**Product**
A lean-to veranda roof for a patio. It is sold as a kit and stays up all year against the back wall of a house.

**Who needs it and why**
Home owners want to sit outside in rain and sun without darkening the room behind. Two fitters put it up from ladders, without lifting gear.

**Volume**
- 2,000 kits a year in this size

**Space**
- Shelters at least 4.5 m along the wall
- At least 2.6 m clear from the wall to the front supports
- At least 2.2 m headroom at the front edge, and 2 m clear between supports
- Whole structure, foundations included, within 5.8 m wide, 3.5 m out from the wall and 3.5 m above the paving
- Foundation holes dug by hand, at most 400 mm deep

**Handling**
- Nothing longer than 6 m
- Nothing heavier than 50 kg to lift

**Loads**
- Snow 0.7 kN/m², wind lift 0.5 kN/m²
- The frame sags no more than 1/200 of any span
- Washed once a year, never walked on

**Water**
- Rain of 75 mm/h goes to a buried 80 mm drain, which arrives from the left at the front left corner, seen from the garden
- If the outlet blocks, water spills in front of the supports, not towards the house

**Site and use**
- House wall of concrete or solid brick, true to ±2.5 mm after packing
- Outdoors, with a temperature swing of 50 K
- Lets daylight through
- No drainage parts within reach of children or furniture
- A damaged roof panel can be changed with the frame standing

**Design reasoning**

**What the roof has to carry**

Snow decides the frame and wind decides how it is held down. Nobody walks on the roof, so I need no point load. A line of beams running down from the wall, one metre apart, carries up to 0.7 N/mm of snow each, or 0.75 N/mm with the roof's own weight. Wind lifts the same line by 0.5 N/mm.

Daylight rules out metal sheet. Laminated glass of 8 mm weighs 20 kg/m², so one pane of 0.98 x 3 m would weigh 59 kg, over the 50 kg limit. Multiwall polycarbonate, 16 mm thick, weighs 7.4 kg for the same panel. I take the 980 mm width, opal and UV-protected.

That sheet is rated for 1 kN/m² between bars at 1,000 mm. Four bays of 1,250 mm would save a rafter but leave that rating. So there are five bays and six rafters, 5,060 mm over the outer ones. The slope is 9 degrees, a fall of 158 mm per metre.

**Rafters, and a front beam that is also the gutter**

A rafter is a 6063-T6 box, 60 mm wide and 88 mm deep, with a channel on top that reaches 110 mm. Its second moment is about 1.0 x 10⁶ mm⁴. Over 2.96 m at 0.75 N/mm it sags 5wL⁴/384EI = 11 mm, against 15 mm allowed. The bending moment is 0.82 kNm, which gives 47 MPa.

I want the rafters to drop in from above and stay put before any screw is driven. Each end therefore has an 8 mm slot under its top plate. The plate lies on a 4.5 mm flange, and a ledge under the box is a second seat. Wall profile and gutter carry the same flange and ledge. Long holes at the wall end give 3 mm either way for an uneven wall.

The gutter needs a rear wall anyway, so I make that wall hollow and let it be the front beam. With posts only at the ends it would span 4.95 m and sag some 80 mm, even counting the whole gutter section; 25 mm is allowed. A middle post halves the span. The rear wall alone, with its flange, ledge and lip (about 1.0 x 10⁶ mm⁴), taken as simply supported, then sags 8 mm against 12 mm.

**Holding sheets that grow**

Polycarbonate grows 0.065 mm per metre and kelvin: 9.8 mm in length and 3.2 mm in width over 50 K. Screws through the sheet would fight that. Instead each sheet laps 20 mm onto the rafters and is squeezed between EPDM gaskets, where it can slide. It has 4.2 mm of room across. Lengthwise it has 4 mm before the stoppers at the eaves and 7.5 mm before the heads of the wall fixings.

A cover closes each rafter. Its two legs snap into the rafter's channel and stand on the channel's floor, so the gasket squeeze doesn't depend on the fitter: 1 mm, which is 25% of the lower gasket's height and 18% of the upper's. Screws lock the cover. The catches slope by 35 degrees, so with the screws out a cover peels off from its lower end and a panel can be changed. The outer covers have skirts that stand on a shoulder of the rafter, because a single gasket would otherwise roll them.

The sheet's chambers are taped, closed at the top and breathing at the bottom. Sprung condensation profiles clip over both ends. The lower one has weep holes and a drip tab that ends 17 mm inside the trough. Infill trims close the gap under the sheets between rafters. At the wall, a rubber flap lies on the covers and lips under it close the bays.

**Getting the water away out of reach**

An outside downpipe would be kicked and pulled, so the 80 mm PVC pipe runs inside the left post. That sets the post's size. The screws that hold the gutter reach 13.5 mm into the post. In a 110 mm post they clear the pipe by 5 mm; in a 100 mm post they would clear it by less than the pipe's 1 mm of play. Ribs inside the post keep the pipe under the outlet. All three posts share the section.

A caged leaf catcher of ASA leads into the pipe through a 68 mm bore. A sleeve joins the pipe to an elbow cast into the base.

The roof collects 5.06 m x 3.0 m x 75 mm/h = 0.32 l/s. If the cage blocks, ten 14 mm holes in the gutter's front let water into the round fascia, and ten more let it out below, in front of the posts. With 20 mm of head they pass 10 x 0.6 x 154 mm² x 0.63 m/s = 0.58 l/s before water reaches the crest of the rear wall.

**Making it**

At 2,000 kits a year, dies pay for every long piece. Wall profile, gutter, fascia, posts, rafters, covers, trims, condensation profiles and stoppers are extruded in 6063-T6, sawn and, where they have holes, drilled in jigs; long holes and slots are milled. Walls are mostly 0.8 to 2.5 mm and thicken to at least 4.2 mm, one screw diameter, where a tapping screw cuts its thread through them. Aluminium pieces are powder coated, except the three 5 m profiles: they are too long for our powder oven and are wet painted.

End plates and foot plates are laser cut from 5052-H32. The 6 mm foot is welded to the post before coating. Gaskets and seals are extruded EPDM. Leaf catcher and sleeve are injection moulded.

I buy the sheets, tapes, pipe, stainless fasteners, precast bases and concrete mix in 25 kg bags. A base is 300 mm high, weighs 41 kg or less and has four M8 sockets.

**Putting it up**

1. Fix the wall profile with seventeen 8 mm frame fixings.
2. Set the bases, the middle one in concrete, and the sleeve, raise the left post with the pipe inside, then bolt down the posts. No sheet goes on until the concrete is hard: before that, only 0.9 kN of weight holds the middle post against 2.2 kN of wind lift.
3. Hook and screw the fascia to the gutter, lift both onto the posts, screw them down and seal in the leaf catcher.
4. Lower each rafter 14 degrees askew, swing it square and screw it. Add gaskets and trims.
5. Work bay by bay from a ladder in the next open bay: sheet, cover, screws, and that stretch of wall seal.
6. Fit the stoppers and end plates.

**Check against the brief**

- Shelter: met, 5,060 mm along the wall for 4,500 mm.
- Clear depth: met, 2,945 mm to the foot plates for 2,600 mm.
- Headroom: met, 2,478 mm under the gutter's end plates for 2,200 mm.
- Between supports: met, 2,315 mm between foot plates for 2,000 mm.
- Envelope: met. 5,210 mm over the buried bases, 3,375 mm out with the middle base's concrete, 3,134 mm high; the limits are 5,800, 3,500 and 3,500 mm.
- Holes: met, 300 mm for the base, 400 mm allowed.
- Handling: met. The longest piece is 5,060 mm, under 6 m. The heaviest lift is a base at 41 kg, under 50 kg; gutter with fascia is about 30 kg.
- Snow: frame sag met, 11 mm in a rafter and 8 mm in the gutter. The sheets themselves bow by an estimated 35 mm, to be tested. A single wall fixing behind a middle rafter would take an estimated 0.7 to 1.0 kN, which uses up an 8 mm plug in solid brick. So each rafter has a second fixing, 43 mm lower and 250 mm nearer the middle, seventeen in all. No two plugs stand closer than those 250 mm, the usual least distance between single plugs in brick. The load on each is to be worked out.
- Wind lift: to be tested. The middle post is pulled up by about 2.2 kN. In backfill alone, weight would give 0.9 kN and the soil about 1.8 kN, a margin of only 1.2. So the middle base is bedded in concrete everywhere: a hole 700 mm square and 300 mm deep takes 300 kg, and weight alone gives 3.8 kN, a margin of 1.7. On exposed sites the outer bases need bedding in concrete too.
- Rain: overflow met by calculation; flow through the cage to be tested. The elbow leaves the left base on its left side, 150 mm down, where the buried drain arrives. The gutter is level, and the catcher's flange holds back a little water.
- Uneven wall: met, ±3 mm for ±2.5 mm.
- Temperature: across, met, 4.2 mm of room for 3.2 mm. Lengthwise, met, 11.5 mm for 9.8 mm on a true wall. A wall that stands 2.5 mm proud leaves 9 mm, but the rafter that holds the stopper grows too, by 2.99 m x 0.023 mm x 50 = 3.4 mm, so the sheet needs only 6.4 mm. The wall profile itself grows 5.8 mm over its length, so its ends move 2.9 mm from the middle, and round holes would give only 0.5 mm of play. All but the middle fixing therefore sit midway in long holes, 3 mm either way: met; how they slide is to be tested.
- Daylight: opal sheet, transmission to be tested.
- Out of reach: met, the pipe is inside the post.
- Panel change: to be tried on the first kit. At the outer bays the wall end plate's screw must come out first.

**Grip on the wall**

The wall profile hangs on plugs in masonry. No kit is released until the load on each of them is worked out.

design.py (build123d, millimetres) builds the pieces and their assembly, and ends with product, the parts list, where each made piece names the folder of its shop programs. Its other words: joins: how the copies of a body hold; order: each copy with the way it comes from, and how far; stands: false if it is held, hung or bolted down; mounted: what a wall, door or bench holds; hosted: borne by the machine named in part_of; part_of: the larger machine; carries: the load of its use; yearly: how many are made in a year; spec: the ratings, loads, sizes and flows of such a product.

FILE: design.py
"""Aluminium lean-to veranda: five bays of polycarbonate between a wall profile and a gutter on three posts."""
from math import atan2, cos, degrees, radians, sin, tan

from build123d import *


# The extrusions' corners of R0.4 are drawn sharp

# Layout. The house wall is y = 0; the bases stand on z = 0.
BAYS, PITCH, SLOPE = 5, 1000, 9
RAFTER_W, RAFTER_L = 60, 2990
WIDTH = BAYS * PITCH + RAFTER_W
POST, POST_R, POST_T, POST_H = 110, 40, 2, 2500  # the height includes the foot plate
FOOT, FOOT_T, BOLT_PITCH, BOLT_HOLE, WASHER_T = 160, 6, 135, 10, 1.6
FOOT_HOLE = 100  # passes the downpipe
BASE_H, BASE_BOTTOM, BASE_SHOULDER, BASE_CHAMFER, OUTLET_Z, SOCKET_DEPTH = 300, 260, 230, 15, 150, 45
BED = 700  # side of the square of concrete round the middle base

# Heights in the roof, square to the slope, above the rafters' undersides
SEAT, FLANGE_T, FLANGE = 85.5, 4.5, 32  # top, thickness and reach of the flanges that carry the rafters
LEAD_L, LEAD = 5, 2  # ramps on flanges and ledges lift a rafter that is swung in low
DECK = 88  # top of the rafter's box
SHEET_AT, SHEET_T = 96, 16
COVER_TOP, COVER_T, SKIRT = 123, 1.5, 52
HOOD_TOP = 138.5

# Rafters and covers
RAFTER_T, RAFTER_FLOOR, SLOT_W, SLOT_L = 1.8, 2, 8, 36
WALL_PLAY, ADJUST = 4, 3  # a rafter stands off the wall profile, and slides either way on its screws where the wall is uneven
CHANNEL_HALF, CHANNEL_FLOOR, CHANNEL_LIP, CHANNEL_TOP = 6.1, 99, 102, 110
LEG_OUT, LEG_T, LEG_PLAY, BARB = 4.9, 1.1, 0.2, 0.6  # the snap of covers and trims
LATCH_PLAY = 0.3  # a barb goes so far past its catch, for coat and tolerance
RELEASE = tan(radians(35))  # slope of the covers' catches: with its screws out, a cover peels off from its lower end
SKIRT_PLAY, SKIRT_R = 0.3, 4
COVER_L, OVERHANG = 3000, 14  # the covers end so much further downhill than the rafters
COVER_END = RAFTER_L + OVERHANG
COVER_FROM = COVER_END - COVER_L
STOPPER_TOP, STOPPER_FRONT, STOPPER_T = 50, 35, 3
GROWTH = 4  # room between a sheet and its stoppers, for summer heat
STOPPER_FACE = GROWTH + STOPPER_T

# Gaskets: one groove takes the foot of each
GROOVE_W, GROOVE_H, GROOVE_T, NECK = 12, 5, 1.5, 5
GROOVE_X = (RAFTER_W - GROOVE_W) / 2
GASKET_FROM, GASKET_L, GASKET_W, GASKET_BACK, FOOT_BARB = 14, 2965, 11, 2, 0.8
RIBS, RIB_PITCH, SQUEEZE = 4, 3, 1
SEAL_AT, KNEE, FLAP = 3.5, 14, 66  # mouth of the groove under the hood; the flap's knee and edge from there
FLAP_T, FLAP_PRESS = 2, 0.5
SEAL_LIP_L, SEAL_LIP_T, SEAL_LIP_ROOT = PITCH - RAFTER_W + 1, 2, 12  # a tight fit between two covers

# Glazing
SHEET_W, SHEET_L, CHAMBERS, DIP_W, DIP = 980, 3000, 17, 8, 0.8
SKIN, WEB, BRACE, MOUTH = 0.7, 0.5, 0.2, 15  # X-structure of 2.5 kg/m2, two cells to a chamber
TAPE_T, TAPE_LAP = 0.2, 10.8
EDGE_T, EDGE_LAP, EDGE_NOSE, EDGE_TAB, SHORT_EDGE_L = 0.8, 14, 5, 6, 935
JAW_PLAY, JAW_GRIP = 0.3, 0.3  # each jaw clears the tape, and its lip is sprung onto the bare sheet
DRIP_OUT, DRIP_DROP, WEEP_D, WEEP_PITCH = 12, 4, 3, 200
SHEET_END = COVER_END - EDGE_NOSE
TRIM_L, TRIM_T, TRIM_CATCH, BEAD = PITCH - RAFTER_W - 1, 1.5, 25, 0.8
LEDGE_T, TOE_CATCH, TOE_PLAY, TOE_BARB, TOE_NOTCH, PRY_EDGE = 3, 22, 0.6, 0.8, 1.2, 3

# Wall profile, gutter and fascia. Their sections run outward from the wall, or from the posts' inner faces.
BEAM_T, END_PLAY = 2.5, 0.5
REAR_WALL, TROUGH_BACK, TROUGH_FRONT, TROUGH_H, RIM, LIP, CROSS_WEB = -10, 12, 128, 82, 14, 20, 46
FASCIA_R, FASCIA_H, FASCIA_T, FASCIA_LIP = 61, 135, 2, 11
HOOK, HOOK_PLAY = 8, 0.3  # the fascia hangs behind the gutter's rim
OVERFLOW_D, OVERFLOW_H, SPILL_ANGLE = 14, 66, 18  # a blocked gutter spills into the fascia, and out of its underside
PORT_MOUTH, PORT_BOSS, PORT_IN = 2, 3.8, 4.5  # screw ports
PLATE_T, PLATE_MARGIN = 2, 2
GUTTER_PLATE_BACK = [(-28, FASCIA_H + PLATE_MARGIN), (-43, 8), (-5, -LIP - PLATE_MARGIN)]  # corners on the house side
WALL_PLATE_W, WALL_PLATE_H, WALL_PLATE_R, WALL_PLATE_DROP = 60, 190, 30, 27

# Drain: 80 mm PVC rainwater pipe, on one axis with outlet, post and base
PIPE_D, PIPE_T, PIPE_GAP, PIPE_PLAY, GUIDE_T, OUTLET_D = 80, 1.5, 10, 1, 1.8, 73
FITTING_T, FITTING_PLAY, DRAFT, SLEEVE_L = 3, 0.4, 1, 35
CATCHER_T, CATCHER_FLANGE, CATCHER_FLANGE_T, SPIGOT_L, SPIGOT_TIP, BORE_DRAFT = 2, 100, 1.5, 45, 0.8, 0.5
CAGE_H, CAGE_TOP, BARS, BAR_W = 45, 27, 8, 5

# Fixings: 4.2 mm tapping screws, and 8 mm frame fixings in the wall
PILOT = 3.5  # DIN 7975 core hole for ST4.2 in aluminium over 3.5 mm thick
CLEAR, PLATE_HOLE, FIXING_D, SCREW_PITCH = 5, 5.5, 8, 500
LAND = 4.2  # where a screw cuts its thread, a wall is one diameter thick
RAFTER_X = [(i - BAYS / 2) * PITCH for i in range(BAYS + 1)]
BAY_X = [x + PITCH / 2 for x in RAFTER_X[:-1]]
POST_X = [i * (WIDTH - POST) / 2 for i in (-1, 0, 1)]
RAFTER_SCREW_X, RAFTER_SCREW_IN = (-13, 13), 20
RAFTER_SCREWS = [(x, z) for x in RAFTER_SCREW_X for z in (RAFTER_SCREW_IN, RAFTER_L - RAFTER_SCREW_IN)]
COVER_SCREW_IN = 90
COVER_SCREWS = (COVER_SCREW_IN, RAFTER_L / 2, RAFTER_L - COVER_SCREW_IN)
RIGHT_COVER_SCREWS = (*COVER_SCREWS, 2435)  # the right cover has a fourth
STOPPER_SCREW = 28  # from the stopper's front
POST_SCREW_X, POST_SCREW_DROP = (-18, 18), 10
FASCIA_SCREW_X, FASCIA_SCREW_AT = [i * (WIDTH - 100) / 10 for i in range(-5, 6)], TROUGH_FRONT - 8
OVERFLOW_X = [(a + b) / 2 for a, b in zip(FASCIA_SCREW_X, FASCIA_SCREW_X[1:])]
FIXING_END, FIXING_HIGH, FIXING_LOW, PLUG_GAP = WIDTH / 2 - 100, 105, 62, 250  # plugs in brick stand no closer than the gap
FIXING_SLIDE = 3  # either way: the wall profile grows to both sides of its middle fixing
FIXINGS = [(i * SCREW_PITCH, FIXING_HIGH) for i in range(-3, 4)] + [(way * x, z) for way in (-1, 1) for x, z in (
    (FIXING_END, FIXING_HIGH), (FIXING_END - 2 * PLUG_GAP, FIXING_HIGH), *[(x - PLUG_GAP, FIXING_LOW) for x in (*RAFTER_X[3:5], FIXING_END)])]
SKIRT_SCREW, END_SCREW_PITCH = (11, 96), 52  # of the wall end plates: down the slope, and above the rafter's underside
GUTTER_PORTS = [(1, 5, 90), (TROUGH_BACK - PORT_IN, 80, -90)]  # outward, up, and the way that the mouth opens
FASCIA_PORTS = [(TROUGH_FRONT + PORT_IN, PORT_IN, 45), (TROUGH_FRONT + PORT_IN, FASCIA_H - PORT_IN, -45),
                (TROUGH_FRONT + FASCIA_R - PORT_IN, TROUGH_H - 2.5, 225)]

# Where the rafters' lower corners lie in the sections of wall profile and gutter, and the frames that follow
SIN, COS = sin(radians(SLOPE)), cos(radians(SLOPE))
WALL_SEAT = Location((BEAM_T + WALL_PLAY, 0), -SLOPE)
GUTTER_SEAT = Location((REAR_WALL, LEDGE_T), -SLOPE)
DEPTH = WALL_SEAT.position.X + RAFTER_L * COS - GUTTER_SEAT.position.X
EAVES = BASE_H + POST_H
RIDGE = EAVES + GUTTER_SEAT.position.Y + RAFTER_L * SIN
POST_L, PIPE_L = POST_H - FOOT_T, POST_H + SLEEVE_L - FITTING_T - PIPE_GAP
SIDE_SCREW = (SKIRT_SCREW[0] + END_SCREW_PITCH * SIN, SKIRT_SCREW[1] - END_SCREW_PITCH * COS)  # plumb below the skirt's
UP, DOWNHILL = Vector(0, -SIN, COS), Vector(0, -COS, -SIN)


def bar(x0, x1, y0, y1, mode=Mode.ADD):
    """A rectangle between its edges."""
    with Locations(((x0 + x1) / 2, (y0 + y1) / 2)):
        Rectangle(abs(x1 - x0), abs(y1 - y0), mode=mode)


def seated(seat, along, up):
    """A point given along and square to the slope, in the section that the seat belongs to."""
    return (seat * Pos(along, up)).position


def corners(sketch, *points):
    return [sketch.vertices().sort_by_distance(point)[0] for point in points]


def groove():
    """Gasket groove that stands on y = 0 and opens to +y."""
    bar(-GROOVE_W / 2, GROOVE_W / 2, 0, GROOVE_H)
    bar(GROOVE_T - GROOVE_W / 2, GROOVE_W / 2 - GROOVE_T, 0, GROOVE_H - GROOVE_T, Mode.SUBTRACT)
    bar(-NECK / 2, NECK / 2, 0, GROOVE_H, Mode.SUBTRACT)


def gasket_foot():
    """Barbed foot below the groove's mouth at y = 0, and the gasket's back above it."""
    bar(-NECK / 2, NECK / 2, -GROOVE_T, 0)
    with Locations((0, -GROOVE_T)):
        Polygon((-NECK / 2 - FOOT_BARB, 0), (-1.5, -3), (1.5, -3), (NECK / 2 + FOOT_BARB, 0), align=None)
    bar(-GASKET_W / 2, GASKET_W / 2, 0, GASKET_BACK)


def land(x, y, way):
    """Thickens a wall for a screw that enters its outer face at x, y, heading way degrees."""
    with Locations(Location((x, y), way)):
        Polygon((0, -8), (1, -8), (LAND, -4), (LAND, 4), (1, 8), (0, 8), align=None)


def screw_ports(ports):
    for x, y, way in ports:
        with Locations(Location((x, y), way)):
            Circle(PORT_BOSS)
            Circle(PILOT / 2, mode=Mode.SUBTRACT)
            bar(0, PORT_BOSS + 0.5, -PORT_MOUTH / 2, PORT_MOUTH / 2, Mode.SUBTRACT)


def flange_and_ledge(root):
    """What carries the rafters, from the free edges at x = 0 back to the root; bead and notch hold the trim's barbs"""
    way = 1 if root > 0 else -1
    for top, under in ((SEAT, SEAT - FLANGE_T), (0, -LEDGE_T)):
        Polygon((0, under), (root, under), (root, top), (way * LEAD_L, top), (0, top - LEAD), align=None)
    with Locations((way * TRIM_CATCH, SEAT - FLANGE_T)):
        Polygon((0, 0), (-way * 4, 0), (-way, -BEAD), (0, -BEAD), align=None)
    bar(way * TOE_CATCH, way * (TOE_CATCH + 6), -TOE_NOTCH, 0, Mode.SUBTRACT)


def drill(holes):
    """Each hole is (where it enters, its direction, diameter, depth)."""
    for at, along, d, depth in holes:
        with Locations(Plane(at, z_dir=along)):
            Cylinder(d / 2, depth, align=(Align.CENTER, Align.CENTER, Align.MIN), mode=Mode.SUBTRACT)


def flange_holes(seat, along):
    return [(seated(seat, along, SEAT) + (0, 0, x + dx), (-SIN, -COS, 0), PILOT, FLANGE_T + 2) for x in RAFTER_X for dx in RAFTER_SCREW_X]


def wall_profile_section():
    with BuildSketch() as section:
        bar(0, BEAM_T, -1, HOOD_TOP + 1)
        with Locations(WALL_SEAT):
            bar(-30, SEAL_AT - GROOVE_H, HOOD_TOP - BEAM_T, HOOD_TOP)
            with Locations((FLANGE, 0)):
                flange_and_ledge(-2 * FLANGE)
            with Locations(Location((SEAL_AT - GROOVE_H, HOOD_TOP - GROOVE_W / 2), -90)):
                bar(-GROOVE_W / 2, GROOVE_W / 2, -2, 0)
                groove()
        split(bisect_by=Plane.YZ)
    return section.sketch


WALL_PROFILE_HOLES = [((BEAM_T, z, x), (-1, 0, 0), FIXING_D + 0.5, BEAM_T + 4) for x, z in FIXINGS if x == 0] + flange_holes(WALL_SEAT, RAFTER_SCREW_IN)


def make_wall_profile():
    with BuildPart() as profile:
        extrude(wall_profile_section(), WIDTH / 2, dir=(0, 0, 1), both=True)
        with BuildSketch(Plane.ZY):  # long holes for all but the middle fixing
            with Locations(*[(x, z) for x, z in FIXINGS if x != 0]):
                SlotCenterToCenter(2 * FIXING_SLIDE, FIXING_D + 0.5)
        extrude(amount=BEAM_T + 1, both=True, mode=Mode.SUBTRACT)
        drill(WALL_PROFILE_HOLES)
    return profile.part


def gutter_section():
    crest = seated(GUTTER_SEAT, END_PLAY, SEAT)
    nose = (TROUGH_BACK, crest.Y - (TROUGH_BACK - crest.X) * SIN / COS)
    with BuildSketch() as section:
        bar(REAR_WALL, TROUGH_FRONT, 0, BEAM_T)
        bar(TROUGH_FRONT - BEAM_T, TROUGH_FRONT, 0, TROUGH_H)
        bar(TROUGH_FRONT - RIM, TROUGH_FRONT, TROUGH_H - LAND, TROUGH_H)
        # Hollow rear wall: one face upright, one square to the slope
        bar(TROUGH_BACK - BEAM_T, TROUGH_BACK, 0, TROUGH_H)
        bar(REAR_WALL + CROSS_WEB * SIN + 1.5, TROUGH_BACK, CROSS_WEB, CROSS_WEB + BEAM_T)
        Polygon(crest, seated(GUTTER_SEAT, END_PLAY, SEAT - 11), (TROUGH_BACK, TROUGH_H - 5), nose, align=None)
        with Locations(GUTTER_SEAT):
            bar(END_PLAY, END_PLAY + BEAM_T, -1, SEAT)
            with Locations((-FLANGE, 0)):
                flange_and_ledge(FLANGE + 0.8)
        split(bisect_by=Plane.ZX)  # the ledge runs out into a flat underside
        bar(-BEAM_T, 0, -LIP, 0)
        fillet(corners(section, nose), 3)
        screw_ports(GUTTER_PORTS)
    return section.sketch


GUTTER_HOLES = [*flange_holes(GUTTER_SEAT, -RAFTER_SCREW_IN),
                *[((FASCIA_SCREW_AT, TROUGH_H, x), (0, -1, 0), PILOT, LAND + 2) for x in FASCIA_SCREW_X],
                *[((TROUGH_FRONT, OVERFLOW_H, x), (-1, 0, 0), OVERFLOW_D, BEAM_T + 6) for x in OVERFLOW_X],
                *[((-BEAM_T, -POST_SCREW_DROP, x + dx), (1, 0, 0), CLEAR, BEAM_T + 2) for x in POST_X for dx in POST_SCREW_X]]
OUTLET_HOLE = ((POST / 2, 0, POST_X[-1]), (0, 1, 0), OUTLET_D, BEAM_T + 1)


def make_gutter():
    with BuildPart() as gutter:
        extrude(gutter_section(), WIDTH / 2, dir=(0, 0, 1), both=True)
        drill([*GUTTER_HOLES, OUTLET_HOLE])
    return gutter.part


def fascia_outline(grow, mode=Mode.ADD):
    """Two half circles with a flat band between them, about the gutter's front face."""
    with Locations((TROUGH_FRONT, FASCIA_H / 2)):
        SlotCenterToCenter(FASCIA_H - 2 * FASCIA_R, 2 * (FASCIA_R + grow), rotation=90, mode=mode)


def fascia_section():
    hook = TROUGH_FRONT - RIM - HOOK_PLAY
    with BuildSketch() as section:
        fascia_outline(0)
        fascia_outline(-FASCIA_T, Mode.SUBTRACT)
        split(bisect_by=Plane.YZ.offset(TROUGH_FRONT))
        bar(hook, TROUGH_FRONT + FASCIA_R - 1, TROUGH_H, TROUGH_H + FASCIA_T)
        bar(hook - FASCIA_T, hook, TROUGH_H - HOOK, TROUGH_H + FASCIA_T)
        bar(TROUGH_FRONT, TROUGH_FRONT + FASCIA_T, FASCIA_H - FASCIA_LIP, FASCIA_H - 1)
        bar(TROUGH_FRONT, TROUGH_FRONT + FASCIA_T, 1, FASCIA_LIP)
        fillet(corners(section, (TROUGH_FRONT + FASCIA_R - FASCIA_T, TROUGH_H + FASCIA_T)), 1)
        screw_ports(FASCIA_PORTS)
    return section.sketch


FASCIA_HOLES = [((FASCIA_SCREW_AT, TROUGH_H + FASCIA_T, x), (0, -1, 0), CLEAR, FASCIA_T + 2) for x in FASCIA_SCREW_X]
SPILL = Vector(0, 1).rotate(Axis.Z, SPILL_ANGLE)  # square to the lower half circle
SPILL_HOLES = [(Vector(TROUGH_FRONT, FASCIA_R, x) - SPILL * FASCIA_R, SPILL, OVERFLOW_D, FASCIA_T + 6) for x in OVERFLOW_X]


def make_fascia():
    with BuildPart() as fascia:
        extrude(fascia_section(), WIDTH / 2, dir=(0, 0, 1), both=True)
        drill(FASCIA_HOLES + SPILL_HOLES)
    return fascia.part


def post_section():
    with BuildSketch() as section:
        Rectangle(POST, POST)
        fillet(section.vertices().group_by(Axis.Y)[0], POST_R)
        offset(amount=-POST_T, mode=Mode.SUBTRACT)
        fillet(corners(section, (-POST, POST), (POST, POST)), 1)
        for x in POST_SCREW_X:
            land(x, POST / 2, -90)
        with PolarLocations(0, 4):  # ribs keep the downpipe under the outlet
            bar(PIPE_D / 2 + PIPE_PLAY, POST / 2 - 1, -GUIDE_T / 2, GUIDE_T / 2)
    return section.sketch


POST_HOLES = [((x, POST / 2, POST_L - POST_SCREW_DROP), (0, -1, 0), PILOT, LAND + 2) for x in POST_SCREW_X]


def make_post():
    with BuildPart() as post:
        extrude(post_section(), POST_L, dir=(0, 0, 1))
        drill(POST_HOLES)
    return post.part


def make_foot_plate():
    with BuildPart() as plate:
        with BuildSketch():
            RectangleRounded(FOOT, FOOT, 5)
            with GridLocations(BOLT_PITCH, BOLT_PITCH, 2, 2):
                Circle(BOLT_HOLE / 2, mode=Mode.SUBTRACT)
            Circle(FOOT_HOLE / 2, mode=Mode.SUBTRACT)
        extrude(amount=FOOT_T)
    return plate.part


def rafter_section(side=0):
    """side: -1 for the left rafter and 1 for the right one, whose outer walls are set in.
    The cover's skirt stands on that shoulder, so that its one gasket can't roll it."""
    half, step, skirt_end = RAFTER_W / 2, COVER_T + SKIRT_PLAY, COVER_TOP - SKIRT
    with BuildSketch() as section:
        bar(-half, half, 0, DECK)
        bar(RAFTER_T - half, half - RAFTER_T, RAFTER_FLOOR, SEAT, Mode.SUBTRACT)
        fillet(corners(section, (-half, 0), (half, 0)), 1.5)
        if side:
            bar(side * (half - step - RAFTER_T), side * half, skirt_end - RAFTER_T, DECK)
            bar(side * (half - step), side * half, skirt_end, DECK, Mode.SUBTRACT)
            land(side * half, SIDE_SCREW[1], 90 + 90 * side)
        # Snap channel: the cover's legs catch under its lips and stand on its floor.
        # The screws end in the duct below that floor, so what seeps past them runs to the gutter
        bar(-CHANNEL_HALF, CHANNEL_HALF, CHANNEL_FLOOR - LAND, CHANNEL_FLOOR)
        for way in (-1, 1):
            wall, lip = way * CHANNEL_HALF, way * (LEG_OUT + LEG_PLAY)
            bar(wall, wall + way * RAFTER_T, DECK, CHANNEL_TOP)
            Polygon((wall, CHANNEL_LIP - abs(wall - lip) * RELEASE), (lip, CHANNEL_LIP), (lip, CHANNEL_LIP + 1), (wall, CHANNEL_LIP + 5), align=None)
            if way != side:
                with Locations((way * GROOVE_X, DECK)):
                    groove()
    return section.sketch


STOPPER_SCREW_AT = COVER_END + STOPPER_FACE - STOPPER_SCREW


def cover_screws(side):
    return RIGHT_COVER_SCREWS if side == 1 else COVER_SCREWS


def rafter_holes(side=0):
    holes = [((x, DECK, RAFTER_L - RAFTER_SCREW_IN), (0, -1, 0), CLEAR, 4) for x in RAFTER_SCREW_X]
    holes += [((0, CHANNEL_FLOOR, z), (0, -1, 0), PILOT, LAND + 2) for z in (*cover_screws(side), STOPPER_SCREW_AT)]
    if side:
        holes.append(((side * RAFTER_W / 2, SIDE_SCREW[1], SIDE_SCREW[0]), (-side, 0, 0), PILOT, LAND + 2))
    return holes


def make_rafter(side=0):
    with BuildPart() as rafter:
        extrude(rafter_section(side), RAFTER_L, dir=(0, 0, 1))
        with Locations((0, SEAT - SLOT_W / 2, 0), (0, SEAT - SLOT_W / 2, RAFTER_L)):  # slots for the flanges
            Box(RAFTER_W, SLOT_W, 2 * SLOT_L, mode=Mode.SUBTRACT)
        with BuildSketch(Plane.ZX.offset(SEAT)):  # long holes at the wall
            with Locations(*[(RAFTER_SCREW_IN, x) for x in RAFTER_SCREW_X]):
                SlotCenterToCenter(2 * ADJUST, CLEAR)
        extrude(amount=DECK - SEAT, mode=Mode.SUBTRACT)
        drill(rafter_holes(side))
    return rafter.part

def cover_section(side=0):
    """side: where the skirt hangs, -1 left or 1 right."""
    half, under = RAFTER_W / 2, COVER_TOP - COVER_T
    with BuildSketch() as section:
        bar(-half, half, under, COVER_TOP)
        if side:
            bar(side * (half - COVER_T), side * half, COVER_TOP - SKIRT, COVER_TOP)
            fillet(corners(section, (side * (half - COVER_T), under)), SKIRT_R - COVER_T)
            fillet(corners(section, (side * half, COVER_TOP)), SKIRT_R)
            land(side * half, SKIRT_SCREW[1], 90 + 90 * side)
        Polygon((-0.6, COVER_TOP), (0, COVER_TOP - 0.4), (0.6, COVER_TOP), align=None, mode=Mode.SUBTRACT)  # drill line
        for way in (-1, 1):
            leg, catch = way * LEG_OUT, CHANNEL_LIP - LATCH_PLAY
            bar(leg - way * LEG_T, leg, CHANNEL_FLOOR, under)
            Polygon((leg, CHANNEL_FLOOR), (leg + way * (LEG_PLAY + BARB), catch - BARB * RELEASE), (leg, catch + LEG_PLAY * RELEASE), align=None)
            if way != side:
                with Locations(Location((way * GROOVE_X, under), 180)):
                    groove()
    return section.sketch


def cover_holes(side=0):
    holes = [((0, COVER_TOP, z), (0, -1, 0), CLEAR, COVER_T + 2) for z in (*cover_screws(side), STOPPER_SCREW_AT)]
    if side:
        holes.append(((side * RAFTER_W / 2, SKIRT_SCREW[1], SKIRT_SCREW[0]), (-side, 0, 0), PILOT, LAND + 2))
    return holes

def make_cover(side=0):
    with BuildPart() as cover:
        extrude(Pos(0, 0, COVER_FROM) * cover_section(side), COVER_L, dir=(0, 0, 1))
        if side:  # the skirt is notched for the flanges
            with BuildSketch(Plane.ZY):
                bar(0, SLOT_L, 0, SEAT + 1)
                bar(RAFTER_L - SLOT_L, COVER_END, 0, SEAT + 1)
            extrude(amount=RAFTER_W / 2, both=True, mode=Mode.SUBTRACT)
        drill(cover_holes(side))
    return cover.part


STOPPER_HOLES = [((STOPPER_FACE - STOPPER_SCREW, STOPPER_T, 0), (0, -1, 0), CLEAR, STOPPER_T + 2)]


def stopper_section():
    """An angle whose heel lies against the cover's end at x = 0 and keeps it from turning on its screw."""
    with BuildSketch() as section:
        bar(STOPPER_FACE - STOPPER_TOP, STOPPER_FACE, 0, STOPPER_T)
        bar(GROWTH, STOPPER_FACE, STOPPER_T - STOPPER_FRONT, 0)
        bar(0, GROWTH / 2, -STOPPER_T, 0)
        fillet(corners(section, (STOPPER_FACE, STOPPER_T)), 1)
    return section.sketch


def make_stopper():
    with BuildPart() as stopper:
        extrude(stopper_section(), RAFTER_W / 2, dir=(0, 0, 1), both=True)
        drill(STOPPER_HOLES)
    return stopper.part


def trim_section():
    """x = 0 is the edge of flange and ledge: the head lies on the flange, the leg clicks in behind its bead, the toe into the ledge.
    Both barbs have backs of 45 degrees, and let go when the edge below the ledge is pulled."""
    leg = SEAT - FLANGE_T - BEAD - LEG_PLAY
    with BuildSketch() as section:
        bar(-TRIM_T, 0, -LEDGE_T - PRY_EDGE, DECK)
        bar(0, TOE_CATCH + 5, TOE_PLAY, TOE_PLAY + LEG_T)
        with Locations((TOE_CATCH, 0)):
            Polygon((LATCH_PLAY - TOE_PLAY, TOE_PLAY), (LATCH_PLAY + TOE_BARB, -TOE_BARB), (5, TOE_PLAY), align=None)
        bar(0, GROOVE_W - TRIM_T, SEAT, DECK)
        with Locations((GROOVE_W / 2 - TRIM_T, DECK)):
            groove()
        bar(0, TRIM_CATCH + 4, leg - LEG_T, leg)
        with Locations((TRIM_CATCH, leg)):
            Polygon((LATCH_PLAY - LEG_PLAY, 0), (4, 0), (LATCH_PLAY + BARB, LEG_PLAY + BARB), align=None)
    return section.sketch


def make_trim():
    with BuildPart() as trim:
        extrude(trim_section(), TRIM_L / 2, dir=(0, 0, 1), both=True)
    return trim.part


def edge_section(drip=False):
    """Condensation profile on the sheet's end at x = 0: two sprung jaws, a stop rib, a drain channel and a tab.
    At the eaves the tab is turned out, and drips well inside the trough."""
    back = JAW_PLAY + EDGE_T
    with BuildSketch() as section:
        for y, way in ((0, -1), (SHEET_T, 1)):
            jaw = [(EDGE_NOSE, JAW_PLAY), (3 - EDGE_LAP, JAW_PLAY), (2 - EDGE_LAP, -JAW_GRIP), (-EDGE_LAP, back - 0.5), (-EDGE_LAP, back), (EDGE_NOSE, back)]
            Polygon(*[(x, y + way * off) for x, off in jaw], align=None)
        bar(EDGE_NOSE - EDGE_T, EDGE_NOSE, -EDGE_TAB, SHEET_T + JAW_PLAY)
        bar(TAPE_T, TAPE_T + EDGE_T, SHEET_T - 2, SHEET_T + JAW_PLAY)
        fillet(corners(section, (EDGE_NOSE - EDGE_T, SHEET_T + JAW_PLAY)), 2 - EDGE_T)
        fillet(corners(section, (EDGE_NOSE, SHEET_T + back)), 2)
        if drip:
            with Locations((EDGE_NOSE, -EDGE_TAB)):
                Polygon((-EDGE_T, 0), (-EDGE_T, -0.6), (DRIP_OUT, -DRIP_DROP - EDGE_T), (DRIP_OUT, -DRIP_DROP), (0, 0), align=None)
    return section.sketch


WEEP_HOLES = [((2.4, -JAW_PLAY - EDGE_T, i * WEEP_PITCH), (0, 1, 0), WEEP_D, EDGE_T + 2) for i in range(-2, 3)]


def make_long_edge():
    with BuildPart() as edge:
        extrude(edge_section(drip=True), SHEET_W / 2, dir=(0, 0, 1), both=True)
        drill(WEEP_HOLES)
    return edge.part


def make_short_edge():
    with BuildPart() as edge:
        extrude(edge_section(), SHORT_EDGE_L / 2, dir=(0, 0, 1), both=True)
    return edge.part


def ribbed_gasket_section():
    """Four ribs on a solid foot"""
    tip = SHEET_AT - DECK - GROOVE_H + SQUEEZE
    with BuildSketch() as section:
        gasket_foot()
        with GridLocations(RIB_PITCH, 0, RIBS, 1):
            Polygon((-1, GASKET_BACK), (1, GASKET_BACK), (0.5, tip), (-0.5, tip), align=None)
    return section.sketch


def make_ribbed_gasket(length):
    with BuildPart() as gasket:
        extrude(ribbed_gasket_section(), length / 2, dir=(0, 0, 1), both=True)
    return gasket.part


COVER_MOUTH = COVER_TOP - COVER_T - GROOVE_H


def cover_gasket_section():
    """Four fins lean toward the open sheet."""
    tip = COVER_MOUTH - SHEET_AT - SHEET_T + SQUEEZE
    with BuildSketch() as section:
        gasket_foot()
        with GridLocations(RIB_PITCH, 0, RIBS, 1):
            Polygon((-1, GASKET_BACK), (1, GASKET_BACK), (3.2, tip), (2, tip), align=None)
        with Locations((0, -0.8)):  # a hollow evens the walls
            SlotOverall(3, 2.2, rotation=90, mode=Mode.SUBTRACT)
    return section.sketch


def make_cover_gasket():
    with BuildPart() as gasket:
        extrude(cover_gasket_section(), GASKET_L / 2, dir=(0, 0, 1), both=True)
    return gasket.part


SEAL_HEIGHT = HOOD_TOP - GROOVE_W / 2


def wall_seal_section():
    """The flap presses on the covers; its lips close the bays between them."""
    lie = COVER_TOP - SEAL_HEIGHT - FLAP_PRESS
    with BuildSketch() as section:
        with Locations(Rot(0, 0, -90)):
            gasket_foot()
        Polygon((GASKET_BACK, 0), (KNEE, lie), (FLAP, lie), (FLAP, lie + FLAP_T), (KNEE + 1, lie + FLAP_T), (GASKET_BACK, 3), align=None)
    return section.sketch


def make_wall_seal():
    with BuildPart() as seal:
        extrude(wall_seal_section(), WIDTH / 2, dir=(0, 0, 1), both=True)
    return seal.part


def seal_lip_section():
    """Hangs under the flap, whose edge is x = 0, and presses on the sheet."""
    drop = COVER_TOP - FLAP_PRESS - SHEET_AT - SHEET_T + SQUEEZE
    with BuildSketch() as section:
        bar(-drop - SEAL_LIP_ROOT, -drop, -SEAL_LIP_T, 0)
        Polygon((-drop - 3, 0), (-3, -drop), (0, -drop), (-drop, 0), align=None)
    return section.sketch


def make_seal_lip():
    with BuildPart() as lip:
        extrude(seal_lip_section(), SEAL_LIP_L / 2, dir=(0, 0, 1), both=True)
    return lip.part


WALL_PLATE_HOLES = [seated(WALL_SEAT, *screw) for screw in (SKIRT_SCREW, SIDE_SCREW)]
GUTTER_PLATE_HOLES = [Vector(x, y) for x, y, _ in GUTTER_PORTS + FASCIA_PORTS]


def make_wall_end_plate():
    with BuildPart() as plate:
        with BuildSketch() as outline:
            bar(0, WALL_PLATE_W, -WALL_PLATE_DROP, WALL_PLATE_H - WALL_PLATE_DROP)
            fillet(outline.vertices().group_by(Axis.X)[-1], WALL_PLATE_R)
            fillet(outline.vertices().group_by(Axis.X)[0], 1)
            with Locations(*WALL_PLATE_HOLES):
                Circle(PLATE_HOLE / 2, mode=Mode.SUBTRACT)
        extrude(amount=PLATE_T)
    return plate.part


def make_gutter_end_plate():
    toe = (TROUGH_FRONT, -LIP - PLATE_MARGIN)
    with BuildPart() as plate:
        with BuildSketch() as outline:
            fascia_outline(PLATE_MARGIN)
            Polygon(*GUTTER_PLATE_BACK, toe, (TROUGH_FRONT, FASCIA_H + PLATE_MARGIN), align=None)
            fillet(corners(outline, *GUTTER_PLATE_BACK, toe, (TROUGH_FRONT, -PLATE_MARGIN)), 2)
            with Locations(*GUTTER_PLATE_HOLES):
                Circle(PLATE_HOLE / 2, mode=Mode.SUBTRACT)
        extrude(amount=PLATE_T)
    return plate.part


SPIGOT_R = OUTLET_D / 2 - FITTING_PLAY
THROAT_R = SPIGOT_R - CATCHER_T
MOUTH_R = THROAT_R + SPIGOT_L * tan(radians(BORE_DRAFT))
CATCHER_BORE = [(MOUTH_R, -SPIGOT_L), (THROAT_R, CATCHER_FLANGE_T), (CAGE_TOP / 2, CAGE_H), (0, CAGE_H)]


def make_leaf_catcher():
    """z = 0 lies on the gutter's floor. The spigot tapers, and finds the pipe within 3 mm."""
    spread = radians(180 / BARS)
    with BuildPart() as catcher:
        with BuildSketch(Plane.XZ):
            Polygon(*CATCHER_BORE, (0, CAGE_H + CATCHER_T), (CAGE_TOP / 2 + 1.2, CAGE_H + CATCHER_T), (SPIGOT_R, CATCHER_FLANGE_T),
                    (CATCHER_FLANGE / 2, CATCHER_FLANGE_T), (CATCHER_FLANGE / 2, 0), (SPIGOT_R, 0), (MOUTH_R + SPIGOT_TIP, -SPIGOT_L), align=None)
        revolve(axis=Axis.Z)
        with BuildSketch(Plane.XY.offset(CATCHER_FLANGE_T)):
            near, far = [(x, x * tan(spread) - BAR_W / 2 / cos(spread)) for x in (CAGE_TOP / 2 + 0.5, OUTLET_D / 2 + 1)]
            with PolarLocations(0, BARS):
                Polygon(near, (near[0], -near[1]), (far[0], -far[1]), far, align=None)
        extrude(amount=CAGE_H + CATCHER_T, dir=(0, 0, 1), taper=-1, mode=Mode.SUBTRACT)
        split(bisect_by=Plane.XZ.offset(TROUGH_BACK + END_PLAY - POST / 2))  # a flat clears the gutter's rear wall
    return catcher.part


def make_downpipe():
    with BuildPart() as pipe:
        with BuildSketch():
            Circle(PIPE_D / 2)
            Circle(PIPE_D / 2 - PIPE_T, mode=Mode.SUBTRACT)
        extrude(amount=PIPE_L)
    return pipe.part


def make_drain_sleeve():
    """Socket for the 80 mm pipe above z = 0, spigot for the base's elbow below; it lies flush in the base."""
    socket, spigot, taper = PIPE_D / 2 + FITTING_PLAY, PIPE_D / 2 - FITTING_PLAY, (SLEEVE_L + FITTING_T) * tan(radians(DRAFT))
    with BuildPart() as sleeve:
        with BuildSketch(Plane.XZ):
            Polygon((spigot, 0), (socket + FITTING_T, 0), (socket + FITTING_T, FITTING_T), (socket + FITTING_T - taper, SLEEVE_L), (socket + taper, SLEEVE_L),
                    (socket, FITTING_T), (spigot - FITTING_T - taper, FITTING_T), (spigot - FITTING_T, -SLEEVE_L),
                    (spigot - taper, -SLEEVE_L), align=None)
        revolve(axis=Axis.Z)
    return sleeve.part


def make_sheet():
    """Opal multiwall polycarbonate, bought to size; the skin dips between the chambers."""
    pitch = (SHEET_W - WEB) / CHAMBERS
    cell = Vector(pitch / 2 - WEB, SHEET_T - 2 * SKIN)

    def dips(top):
        with GridLocations(pitch, 0, CHAMBERS - 1, 1):
            Polygon((-DIP_W / 2, top), (0, top - DIP), (DIP_W / 2, top), align=None, mode=Mode.SUBTRACT)

    with BuildPart() as sheet:
        with BuildSketch():
            bar(-SHEET_W / 2, SHEET_W / 2, 0, SHEET_T)
            dips(SHEET_T)
        extrude(amount=SHEET_L)
        # The cells run right through; as with any bought unit only the outside is drawn, here their mouths
        with BuildSketch(Plane.XY, Plane.XY.offset(SHEET_L)):
            with Locations((0, SHEET_T / 2)), GridLocations(pitch / 2, 0, 2 * CHAMBERS, 1):
                Rectangle(cell.X, cell.Y)
                for way in (-1, 1):
                    Rectangle(cell.length, BRACE, rotation=way * degrees(atan2(cell.Y, cell.X)), mode=Mode.SUBTRACT)
            dips(SHEET_T - SKIN)
        extrude(amount=MOUTH, both=True, mode=Mode.SUBTRACT)
    return sheet.part


def make_tape():
    with BuildPart() as tape:
        with BuildSketch():
            bar(-TAPE_LAP, TAPE_T, -TAPE_T, SHEET_T + TAPE_T)
            bar(-TAPE_LAP, 0, 0, SHEET_T, Mode.SUBTRACT)
        extrude(amount=SHEET_W / 2, both=True)
    return tape.part


BOLTS = [(x * BOLT_PITCH / 2, y * BOLT_PITCH / 2) for x in (-1, 1) for y in (-1, 1)]
BASE_OUTSIDE = [(0, BASE_BOTTOM), (BASE_H - BASE_CHAMFER, BASE_SHOULDER), (BASE_H, BASE_SHOULDER - 2 * BASE_CHAMFER)]  # height and side


def make_base(drain=False):
    """Precast concrete, bought."""
    with BuildPart() as base:
        for z, size in BASE_OUTSIDE:
            with BuildSketch(Plane.XY.offset(z)):
                Rectangle(size, size)
        loft(ruled=True)
        with Locations(*[(x, y, BASE_H) for x, y in BOLTS]):  # cast-in M8 sockets
            Hole(4, SOCKET_DEPTH)
        if drain:  # cast-in elbow for 80 mm drain pipe
            with BuildLine(Plane.XZ):
                FilletPolyline((0, BASE_H), (0, OUTLET_Z), (-BASE_BOTTOM / 2, OUTLET_Z), radius=60)
            with BuildSketch(Plane.XY.offset(BASE_H)):
                Circle(PIPE_D / 2)
            sweep(mode=Mode.SUBTRACT)
            with Locations((0, 0, BASE_H)):  # seat of the sleeve
                Hole(PIPE_D / 2 + FITTING_T + 1, SLEEVE_L)
    return base.part


def make_concrete_bed():
    """Poured round the middle base, which is widest at its foot and can't be pulled out."""
    with BuildPart() as bed:
        Box(BED, BED, BASE_H, align=(Align.CENTER, Align.CENTER, Align.MIN))
        for z, size in BASE_OUTSIDE:
            with BuildSketch(Plane.XY.offset(z)):
                Rectangle(size, size)
        loft(ruled=True, mode=Mode.SUBTRACT)
    return bed.part


def make_screw(length):
    """Pan-head tapping screw 4.2 with a square drive."""
    with BuildPart() as screw:
        with BuildSketch(Plane.XZ) as half:
            Polygon((0, -length), (0.4, -length), (2.1, 3.4 - length), (2.1, 0), (4, 0), (4, 3.4), (0, 3.4), align=None)
            fillet(corners(half, (4, 3.4)), 1.6)
        revolve(axis=Axis.Z)
        with Locations((0, 0, 3.4)):
            Box(2.8, 2.8, 4, mode=Mode.SUBTRACT)
    return screw.part


def make_hex_screw(length, across_flats, head, collar=0):
    """M8 hexagon bolt or, with a collar, 8 mm frame fixing."""
    with BuildPart() as screw:
        with BuildSketch():
            RegularPolygon(across_flats / 2, 6, major_radius=False)
        extrude(amount=head)
        Cylinder(4, length, align=(Align.CENTER, Align.CENTER, Align.MAX))
        if collar:
            Cylinder(collar / 2, 1.5, align=(Align.CENTER, Align.CENTER, Align.MIN))
    return screw.part


def make_washer():
    with BuildPart() as washer:
        Cylinder(8, WASHER_T, align=(Align.CENTER, Align.CENTER, Align.MIN))
        Hole(4.2)
    return washer.part


# Frames. ROOF: x across, y square to the slope, z downhill. WALL and GUTTER: x outward, y up, z to the left.
ROOF = Pos(0, -WALL_SEAT.position.X, RIDGE) * Rot(90 + SLOPE, 0, 0)
WALL, GUTTER = (Location(Plane((0, y, z), x_dir=(0, -1, 0), z_dir=(-1, 0, 0))) for y, z in ((0, RIDGE), (-DEPTH, EAVES)))
FEET = [Pos(x, -DEPTH - POST / 2, BASE_H) for x in POST_X]
OUTLET = Pos(POST_X[0], -DEPTH - POST / 2, EAVES + BEAM_T)
HEAD_UP, LOWER_END, UPPER_END = Rot(-90, 0, 0), Rot(0, -90, 0), Rot(0, 90, 0)
ENDS = [Pos(0, 0, WIDTH / 2), Pos(0, 0, -WIDTH / 2 - PLATE_T)]
END_HEADS = [Pos(0, 0, WIDTH / 2 + PLATE_T), Pos(0, 0, -WIDTH / 2 - PLATE_T) * Rot(180, 0, 0)]
SIDES = [-1] + [0] * (BAYS - 1) + [1]
GROOVES = [(x + way * GROOVE_X, way) for x, side in zip(RAFTER_X, SIDES) for way in (-1, 1) if way != side]
TRIMS = [ROOF * Pos(x, 0, z) * end for z, end in ((FLANGE, UPPER_END), (RAFTER_L - FLANGE, LOWER_END)) for x in BAY_X]
SHEET_TOPS = [ROOF * Pos(x, SHEET_AT, SHEET_END - SHEET_L) * UPPER_END for x in BAY_X]
SHEET_FEET = [ROOF * Pos(x, SHEET_AT, SHEET_END) * LOWER_END for x in BAY_X]
GASKET_MIDDLE = GASKET_FROM + GASKET_L / 2

if __name__ == "__main__":
    post, foot, base, rafter, cover = make_post(), make_foot_plate(), make_base(), make_rafter(), make_cover()
    trim, stopper, sheet, tape, seal_lip = make_trim(), make_stopper(), make_sheet(), make_tape(), make_seal_lip()
    long_edge, short_edge, wall_plate, gutter_plate = make_long_edge(), make_short_edge(), make_wall_end_plate(), make_gutter_end_plate()
    rafter_gasket, trim_gasket, cover_gasket = make_ribbed_gasket(GASKET_L), make_ribbed_gasket(TRIM_L), make_cover_gasket()
    short, long, longer, washer = make_screw(16), make_screw(32), make_screw(35), make_washer()
    bolt, fixing = make_hex_screw(40, 13, 5.3), make_hex_screw(80, 10, 6, collar=15)
    assembly = Compound(children=[
        WALL * make_wall_profile(),  # Wall profile-1
        *[WALL * Pos(BEAM_T, z, x) * Rot(0, 90, 0) * fixing for x, z in FIXINGS],  # Frame fixing
        FEET[0] * Pos(0, 0, -BASE_H) * make_base(drain=True),  # Drain base-1
        *[at * Pos(0, 0, -BASE_H) * base for at in FEET[1:]],  # Plain base
        FEET[1] * Pos(0, 0, -BASE_H) * make_concrete_bed(),  # Concrete bed-1
        FEET[0] * Pos(0, 0, -SLEEVE_L) * make_drain_sleeve(),  # Drain sleeve-1
        FEET[0] * Pos(0, 0, FITTING_T - SLEEVE_L) * make_downpipe(),  # Downpipe-1
        *[at * foot for at in FEET],  # Foot plate
        *[at * Pos(0, 0, FOOT_T) * post for at in FEET],  # Post
        *[at * Pos(x, y, FOOT_T) * washer for at in FEET for x, y in BOLTS],  # Washer
        *[at * Pos(x, y, FOOT_T + WASHER_T) * bolt for at in FEET for x, y in BOLTS],  # Foot bolt
        GUTTER * make_gutter(),  # Gutter-1
        OUTLET * make_leaf_catcher(),  # Leaf catcher-1
        GUTTER * make_fascia(),  # Fascia-1
        *[GUTTER * Pos(at) * HEAD_UP * short for at, *_ in FASCIA_HOLES],  # Fascia screw
        *[GUTTER * Pos(-BEAM_T, -POST_SCREW_DROP, x + dx) * Rot(0, -90, 0) * short for x in POST_X for dx in POST_SCREW_X],  # Post screw
        ROOF * Pos(RAFTER_X[0], 0, 0) * make_rafter(-1),  # Left rafter-1
        *[ROOF * Pos(x, 0, 0) * rafter for x in RAFTER_X[1:-1]],  # Middle rafter

        ROOF * Pos(RAFTER_X[-1], 0, 0) * make_rafter(1),  # Right rafter-1
        *[ROOF * Pos(x + dx, DECK, z) * HEAD_UP * short for x in RAFTER_X for dx, z in RAFTER_SCREWS],  # Rafter screw
        *[ROOF * Pos(x, DECK + GROOVE_H, GASKET_MIDDLE) * rafter_gasket for x, _ in GROOVES],  # Rafter gasket
        *[at * trim for at in TRIMS],  # Infill trim
        *[at * Pos(GROOVE_W / 2 - TRIM_T, DECK + GROOVE_H) * trim_gasket for at in TRIMS],  # Trim gasket
        *[ROOF * Pos(x, SHEET_AT, SHEET_END - SHEET_L) * sheet for x in BAY_X],  # Roof sheet
        *[at * tape for at in SHEET_TOPS],  # Sealing tape
        *[at * tape for at in SHEET_FEET],  # Dust tape
        *[at * short_edge for at in SHEET_TOPS],  # Short condensation profile
        *[at * long_edge for at in SHEET_FEET],  # Long condensation profile
        ROOF * Pos(RAFTER_X[0], 0, 0) * make_cover(-1),  # Left cover-1
        *[ROOF * Pos(x, 0, 0) * cover for x in RAFTER_X[1:-1]],  # Middle cover
        ROOF * Pos(RAFTER_X[-1], 0, 0) * make_cover(1),  # Right cover-1
        *[ROOF * Pos(x, COVER_MOUTH, GASKET_MIDDLE) * Rot(180, 90 - 90 * way, 0) * cover_gasket for x, way in GROOVES],  # Cover gasket
        *[ROOF * Pos(x, COVER_TOP, z) * HEAD_UP * long for x, side in zip(RAFTER_X, SIDES) for z in cover_screws(side)],  # Cover screw
        *[ROOF * Pos(x, COVER_TOP, COVER_END) * LOWER_END * stopper for x in RAFTER_X],  # Sheet stopper
        *[ROOF * Pos(x, COVER_TOP + STOPPER_T, STOPPER_SCREW_AT) * HEAD_UP * longer for x in RAFTER_X],  # Stopper screw
        ROOF * Pos(0, SEAL_HEIGHT, SEAL_AT) * LOWER_END * make_wall_seal(),  # Wall seal-1
        *[ROOF * Pos(x, COVER_TOP - FLAP_PRESS, SEAL_AT + FLAP) * LOWER_END * seal_lip for x in BAY_X],  # Wall seal lip
        *[WALL * end * wall_plate for end in ENDS],  # Wall end plate
        *[GUTTER * end * gutter_plate for end in ENDS],  # Gutter end plate
        *[frame * Pos(at) * end * short for end in END_HEADS for frame, holes in ((WALL, WALL_PLATE_HOLES), (GUTTER, GUTTER_PLATE_HOLES)) for at in holes],  # End plate screw
    ])


def copies(name, first, last):
    return [f"{name}-{i}" for i in range(first, last + 1)]

def made(name, material="aluminium 6063-T6", finish="#f1f0ea paint"):
    return {name: {"folder": name.lower().replace(" ", "_"), "material": material, "finish": finish}}


def put(names, way, travel):
    return {"put": names, "from": list(way), "travel": travel}


def group(name, *steps):
    return {"group": name, "steps": list(steps)}


def swing_in(k):
    """Rafter k is lowered askew between wall profile and gutter, and swung square."""
    middle = ROOF * Pos(RAFTER_X[k], 0, RAFTER_L / 2)
    return {**put([RAFTERS[k]], UP, 150), "turn": {"at": list(middle.position), "axis": list(UP), "angle": SWING}}


def lay_sheet(i):
    return [group(f"sheet {i}", {"put": [f"Roof sheet-{i}"]}, put([f"Sealing tape-{i}"], -DOWNHILL, 30), put([f"Dust tape-{i}"], DOWNHILL, 30),
                  put([f"Short condensation profile-{i}"], -DOWNHILL, 30), put([f"Long condensation profile-{i}"], DOWNHILL, 30)),
            {"put": [f"@sheet {i}"], "path": UNDER_HOOD}]


def fix_cover(k):
    before = k * len(COVER_SCREWS)
    return [group(f"cover {k + 1}", {"put": [COVERS[k]]}, put([f"Cover gasket-{i}" for i in PAIRS if i // 2 == k], -UP, 60)),
            put([f"@cover {k + 1}"], UP, 80), put(copies("Cover screw", before + 1, before + len(cover_screws(SIDES[k]))), UP, 60)]


LEFT, RIGHT, FRONT, BACK, ABOVE = (-1, 0, 0), (1, 0, 0), (0, -1, 0), (0, 1, 0), (0, 0, 1)
RAFTERS = ["Left rafter-1", *copies("Middle rafter", 1, BAYS - 1), "Right rafter-1"]
COVERS = ["Left cover-1", *copies("Middle cover", 1, BAYS - 1), "Right cover-1"]
BASES = ["Drain base-1", "Plain base-1", "Plain base-2"]
BAY, PAIRS = range(1, BAYS + 1), range(1, 2 * BAYS + 1)
UNDER_HOOD = [list(DOWNHILL * 12), list(UP * 80)]  # laid down clear of the hood, then pushed up under it
SWING = 14  # degrees askew, a rafter drops between the flanges
SOCKETS = [{"male": False, "d": 8, "pitch": 1.25, "from": [x, y, BASE_H], "to": [x, y, BASE_H - SOCKET_DEPTH]} for x, y in BOLTS]
STAINLESS = {"material": "stainless steel 304", "finish": "stainless steel"}
SNOW, WIND = 0.7e-3 * PITCH * RAFTER_L, 0.5e-3 * PITCH * RAFTER_L  # newtons on one sheet: 0.7 kN/m2 down, 0.5 of lift

pieces = {}
for name in ("Wall profile", "Gutter", "Fascia", "Post", "Left rafter", "Middle rafter", "Right rafter", "Left cover", "Middle cover", "Right cover",
             "Infill trim", "Long condensation profile", "Short condensation profile", "Sheet stopper"):
    pieces |= made(name)
for name in ("Long condensation profile", "Short condensation profile"):
    pieces[name]["flexible"] = True  # spring clips
for name in ("Foot plate", "Wall end plate", "Gutter end plate"):
    pieces |= made(name, "aluminium 5052-H32")
for name in ("Rafter gasket", "Trim gasket", "Cover gasket"):
    pieces |= made(name, "rubber EPDM", "black rubber")
for name in ("Downpipe", "Drain sleeve"):
    pieces |= made(name, "PVC", "grey plastic")

product = {
    "name": "Aluminium lean-to veranda 5060 x 3000",
    "yearly": 2000,
    "pieces": {
        **pieces,
        **made("Leaf catcher", "ASA", "grey plastic"),
        **made("Wall seal", "rubber EPDM", "light grey rubber"),
        **made("Wall seal lip", "rubber EPDM", "light grey rubber"),
        # The sheets are hollow and weigh what is stated, but are drawn solid between their ends
        "Roof sheet": {"bought": "multiwall polycarbonate roofing sheet 16 x 980 x 3000, X-structure, 2.5 kg/m2, for 1 kN/m2 between bars at 1000, opal, UV-protected",
                       "material": "PC", "finish": "#f8fafa plastic", "grams": 7400},
        "Sealing tape": {"bought": "closed self-adhesive sealing tape for multiwall sheet, 38 mm", "material": "PET", "finish": "light grey plastic"},
        "Dust tape": {"bought": "breathing anti-dust tape for multiwall sheet, 38 mm", "material": "fabric", "finish": "light grey plastic"},
        "Plain base": {"bought": "precast concrete post base 230 x 230 x 300 with four M8 sockets", "material": "concrete", "finish": "#b4b2ac paint", "grams": 41000, "threads": SOCKETS},
        "Drain base": {"bought": "precast concrete post base 230 x 230 x 300 with four M8 sockets and an 80 mm elbow", "material": "concrete", "finish": "#b4b2ac paint", "grams": 38000, "threads": SOCKETS},
        "Concrete bed": {"bought": "dry concrete mix in 25 kg bags, poured on site", "material": "concrete", "finish": "#b4b2ac paint", "grams": 297000},
        "Frame fixing": {"bought": "frame fixing 8 x 80 for concrete and solid brick, allowed 250 apart, hexagon head with collar, nylon plug", **STAINLESS, "hosted": True,
                         "threads": [{"male": True, "d": FIXING_D, "pitch": -3, "from": [0, 0, -10], "to": [0, 0, -80]}]},
        "Foot bolt": {"bought": "ISO4017 M8x40", **STAINLESS},
        "Washer": {"bought": "ISO7089 M8", **STAINLESS},
        "Cover screw": {"bought": "TAPPING 4.2x32", **STAINLESS},  # stops short of the rafter's deck
        "Stopper screw": {"bought": "TAPPING 4.2x35", **STAINLESS},
        **{f"{use} screw": {"bought": "TAPPING 4.2x16", **STAINLESS} for use in ("Fascia", "Post", "Rafter", "End plate")},
    },
    "stands": False,
    "part_of": "house, against whose wall it leans",
    "mounted": ["Wall profile-1"],
    "joins": [
        *[[f"Post-{i}", f"Foot plate-{i}", "weld"] for i in (1, 2, 3)],  # TIG fillet all round, 5356 filler, before coating
        *[[name, "Gutter-1", "glue"] for name in ("Leaf catcher-1", "Gutter end plate-1", "Gutter end plate-2")],
        ["Concrete bed-1", "Plain base-1", "glue"],  # poured round it
        ["Drain sleeve-1", "Drain base-1", "rests"],
        ["Downpipe-1", "Drain sleeve-1", "rests"],  # the drain's joints are slip fits that lap the way the water runs
        *[[f"Rafter gasket-{i}", RAFTERS[i // 2], "snap"] for i in PAIRS],
        *[[f"Cover gasket-{i}", COVERS[i // 2], "snap"] for i in PAIRS],
        *[[f"Trim gasket-{i}", f"Infill trim-{i}", "snap"] for i in PAIRS],
        *[[f"Infill trim-{i}", "Wall profile-1" if i <= BAYS else "Gutter-1", "snap"] for i in PAIRS],  # tapped home from one end
        *[[cover, rafter, "snap"] for cover, rafter in zip(COVERS, RAFTERS)],  # tapped home from one end with a rubber mallet
        ["Wall seal-1", "Wall profile-1", "snap"],
        *[[f"Wall seal lip-{i}", "Wall seal-1", "glue"] for i in BAY],  # bonded in the factory
        *[[f"{tape} tape-{i}", f"Roof sheet-{i}", "glue"] for tape in ("Sealing", "Dust") for i in BAY],
        *[[f"{edge} condensation profile-{i}", f"Roof sheet-{i}", "clamp"] for edge in ("Short", "Long") for i in BAY],  # pushed on from one end
    ],
    "order": [
        *[group(f"post {i}", {"put": [f"Foot plate-{i}"]}, put([f"Post-{i}"], ABOVE, 20)) for i in (1, 2, 3)],
        {"put": ["Wall profile-1"]},
        put(copies("Frame fixing", 1, len(FIXINGS)), FRONT, 130),
        put(BASES, ABOVE, 20),
        put(["Concrete bed-1"], ABOVE, BASE_H + 20),
        put(["Drain sleeve-1"], ABOVE, 60),
        put(["Downpipe-1"], ABOVE, 60),
        *[put([f"@post {i}"], ABOVE, POST_H + 20) for i in (1, 2, 3)],
        put(copies("Washer", 1, 12), ABOVE, 20),
        put(copies("Foot bolt", 1, 12), ABOVE, 60),
        group("gutter", {"put": ["Gutter-1"]}, {"put": ["Fascia-1"], "path": [[0, 0, HOOK + 2], [0, -40, 0]]},
              put(copies("Fascia screw", 1, len(FASCIA_SCREW_X)), ABOVE, 80)),
        put(["@gutter"], ABOVE, 80),
        put(copies("Post screw", 1, 6), BACK, 60),
        put(["Leaf catcher-1"], ABOVE, 150),  # with the pipe in sight through the outlet
        *[swing_in(k) for k in (0, BAYS, *range(1, BAYS))],
        put(copies("Rafter screw", 1, 4 * len(RAFTERS)), UP, 80),
        put(copies("Rafter gasket", 1, 2 * BAYS), UP, 40),
        put(copies("Infill trim", 1, BAYS), DOWNHILL, 40),
        put(copies("Infill trim", BAYS + 1, 2 * BAYS), -DOWNHILL, 40),
        put(copies("Trim gasket", 1, 2 * BAYS), UP, 60),
        *[step for i in BAY for step in lay_sheet(i) + fix_cover(i - 1)],  # bay by bay, from a ladder in the next open one
        *fix_cover(BAYS),
        put(copies("Sheet stopper", 1, len(RAFTERS)), UP, 50),
        put(copies("Stopper screw", 1, len(RAFTERS)), UP, 30),
        group("wall seal", {"put": ["Wall seal-1"]}, put(copies("Wall seal lip", 1, BAYS), -UP, 20)),
        {"put": ["@wall seal"], "path": UNDER_HOOD},  # fitters press it in a bay at a time, as the covers go on
        put(["Wall end plate-1", "Gutter end plate-1"], LEFT, 20),
        put(["Wall end plate-2", "Gutter end plate-2"], RIGHT, 20),
        put(copies("End plate screw", 1, 7), LEFT, 30),
        put(copies("End plate screw", 8, 14), RIGHT, 30),
    ],
    "carries": [{"on": copies("Roof sheet", 1, BAYS), "newtons": BAYS * SNOW},
                {"on": copies("Roof sheet", 1, BAYS), "newtons": BAYS * WIND, "way": list(UP)}],
    "spec": {
        "size": [WIDTH + BASE_BOTTOM - POST, None, None],
        # From the trough's far end through the cage's windows, and from below the cage at the drain's full bore
        "flows": [{"of": "water", "bar": 0, "in": list((OUTLET * Pos(start)).position),
                   "out": list((FEET[0] * Pos(-100, 0, OUTLET_Z - BASE_H)).position), "bore": bore}
                  for start, bore in (((WIDTH - POST, 0, 20), 15), ((0, 0, -20), 68))],
    },
}
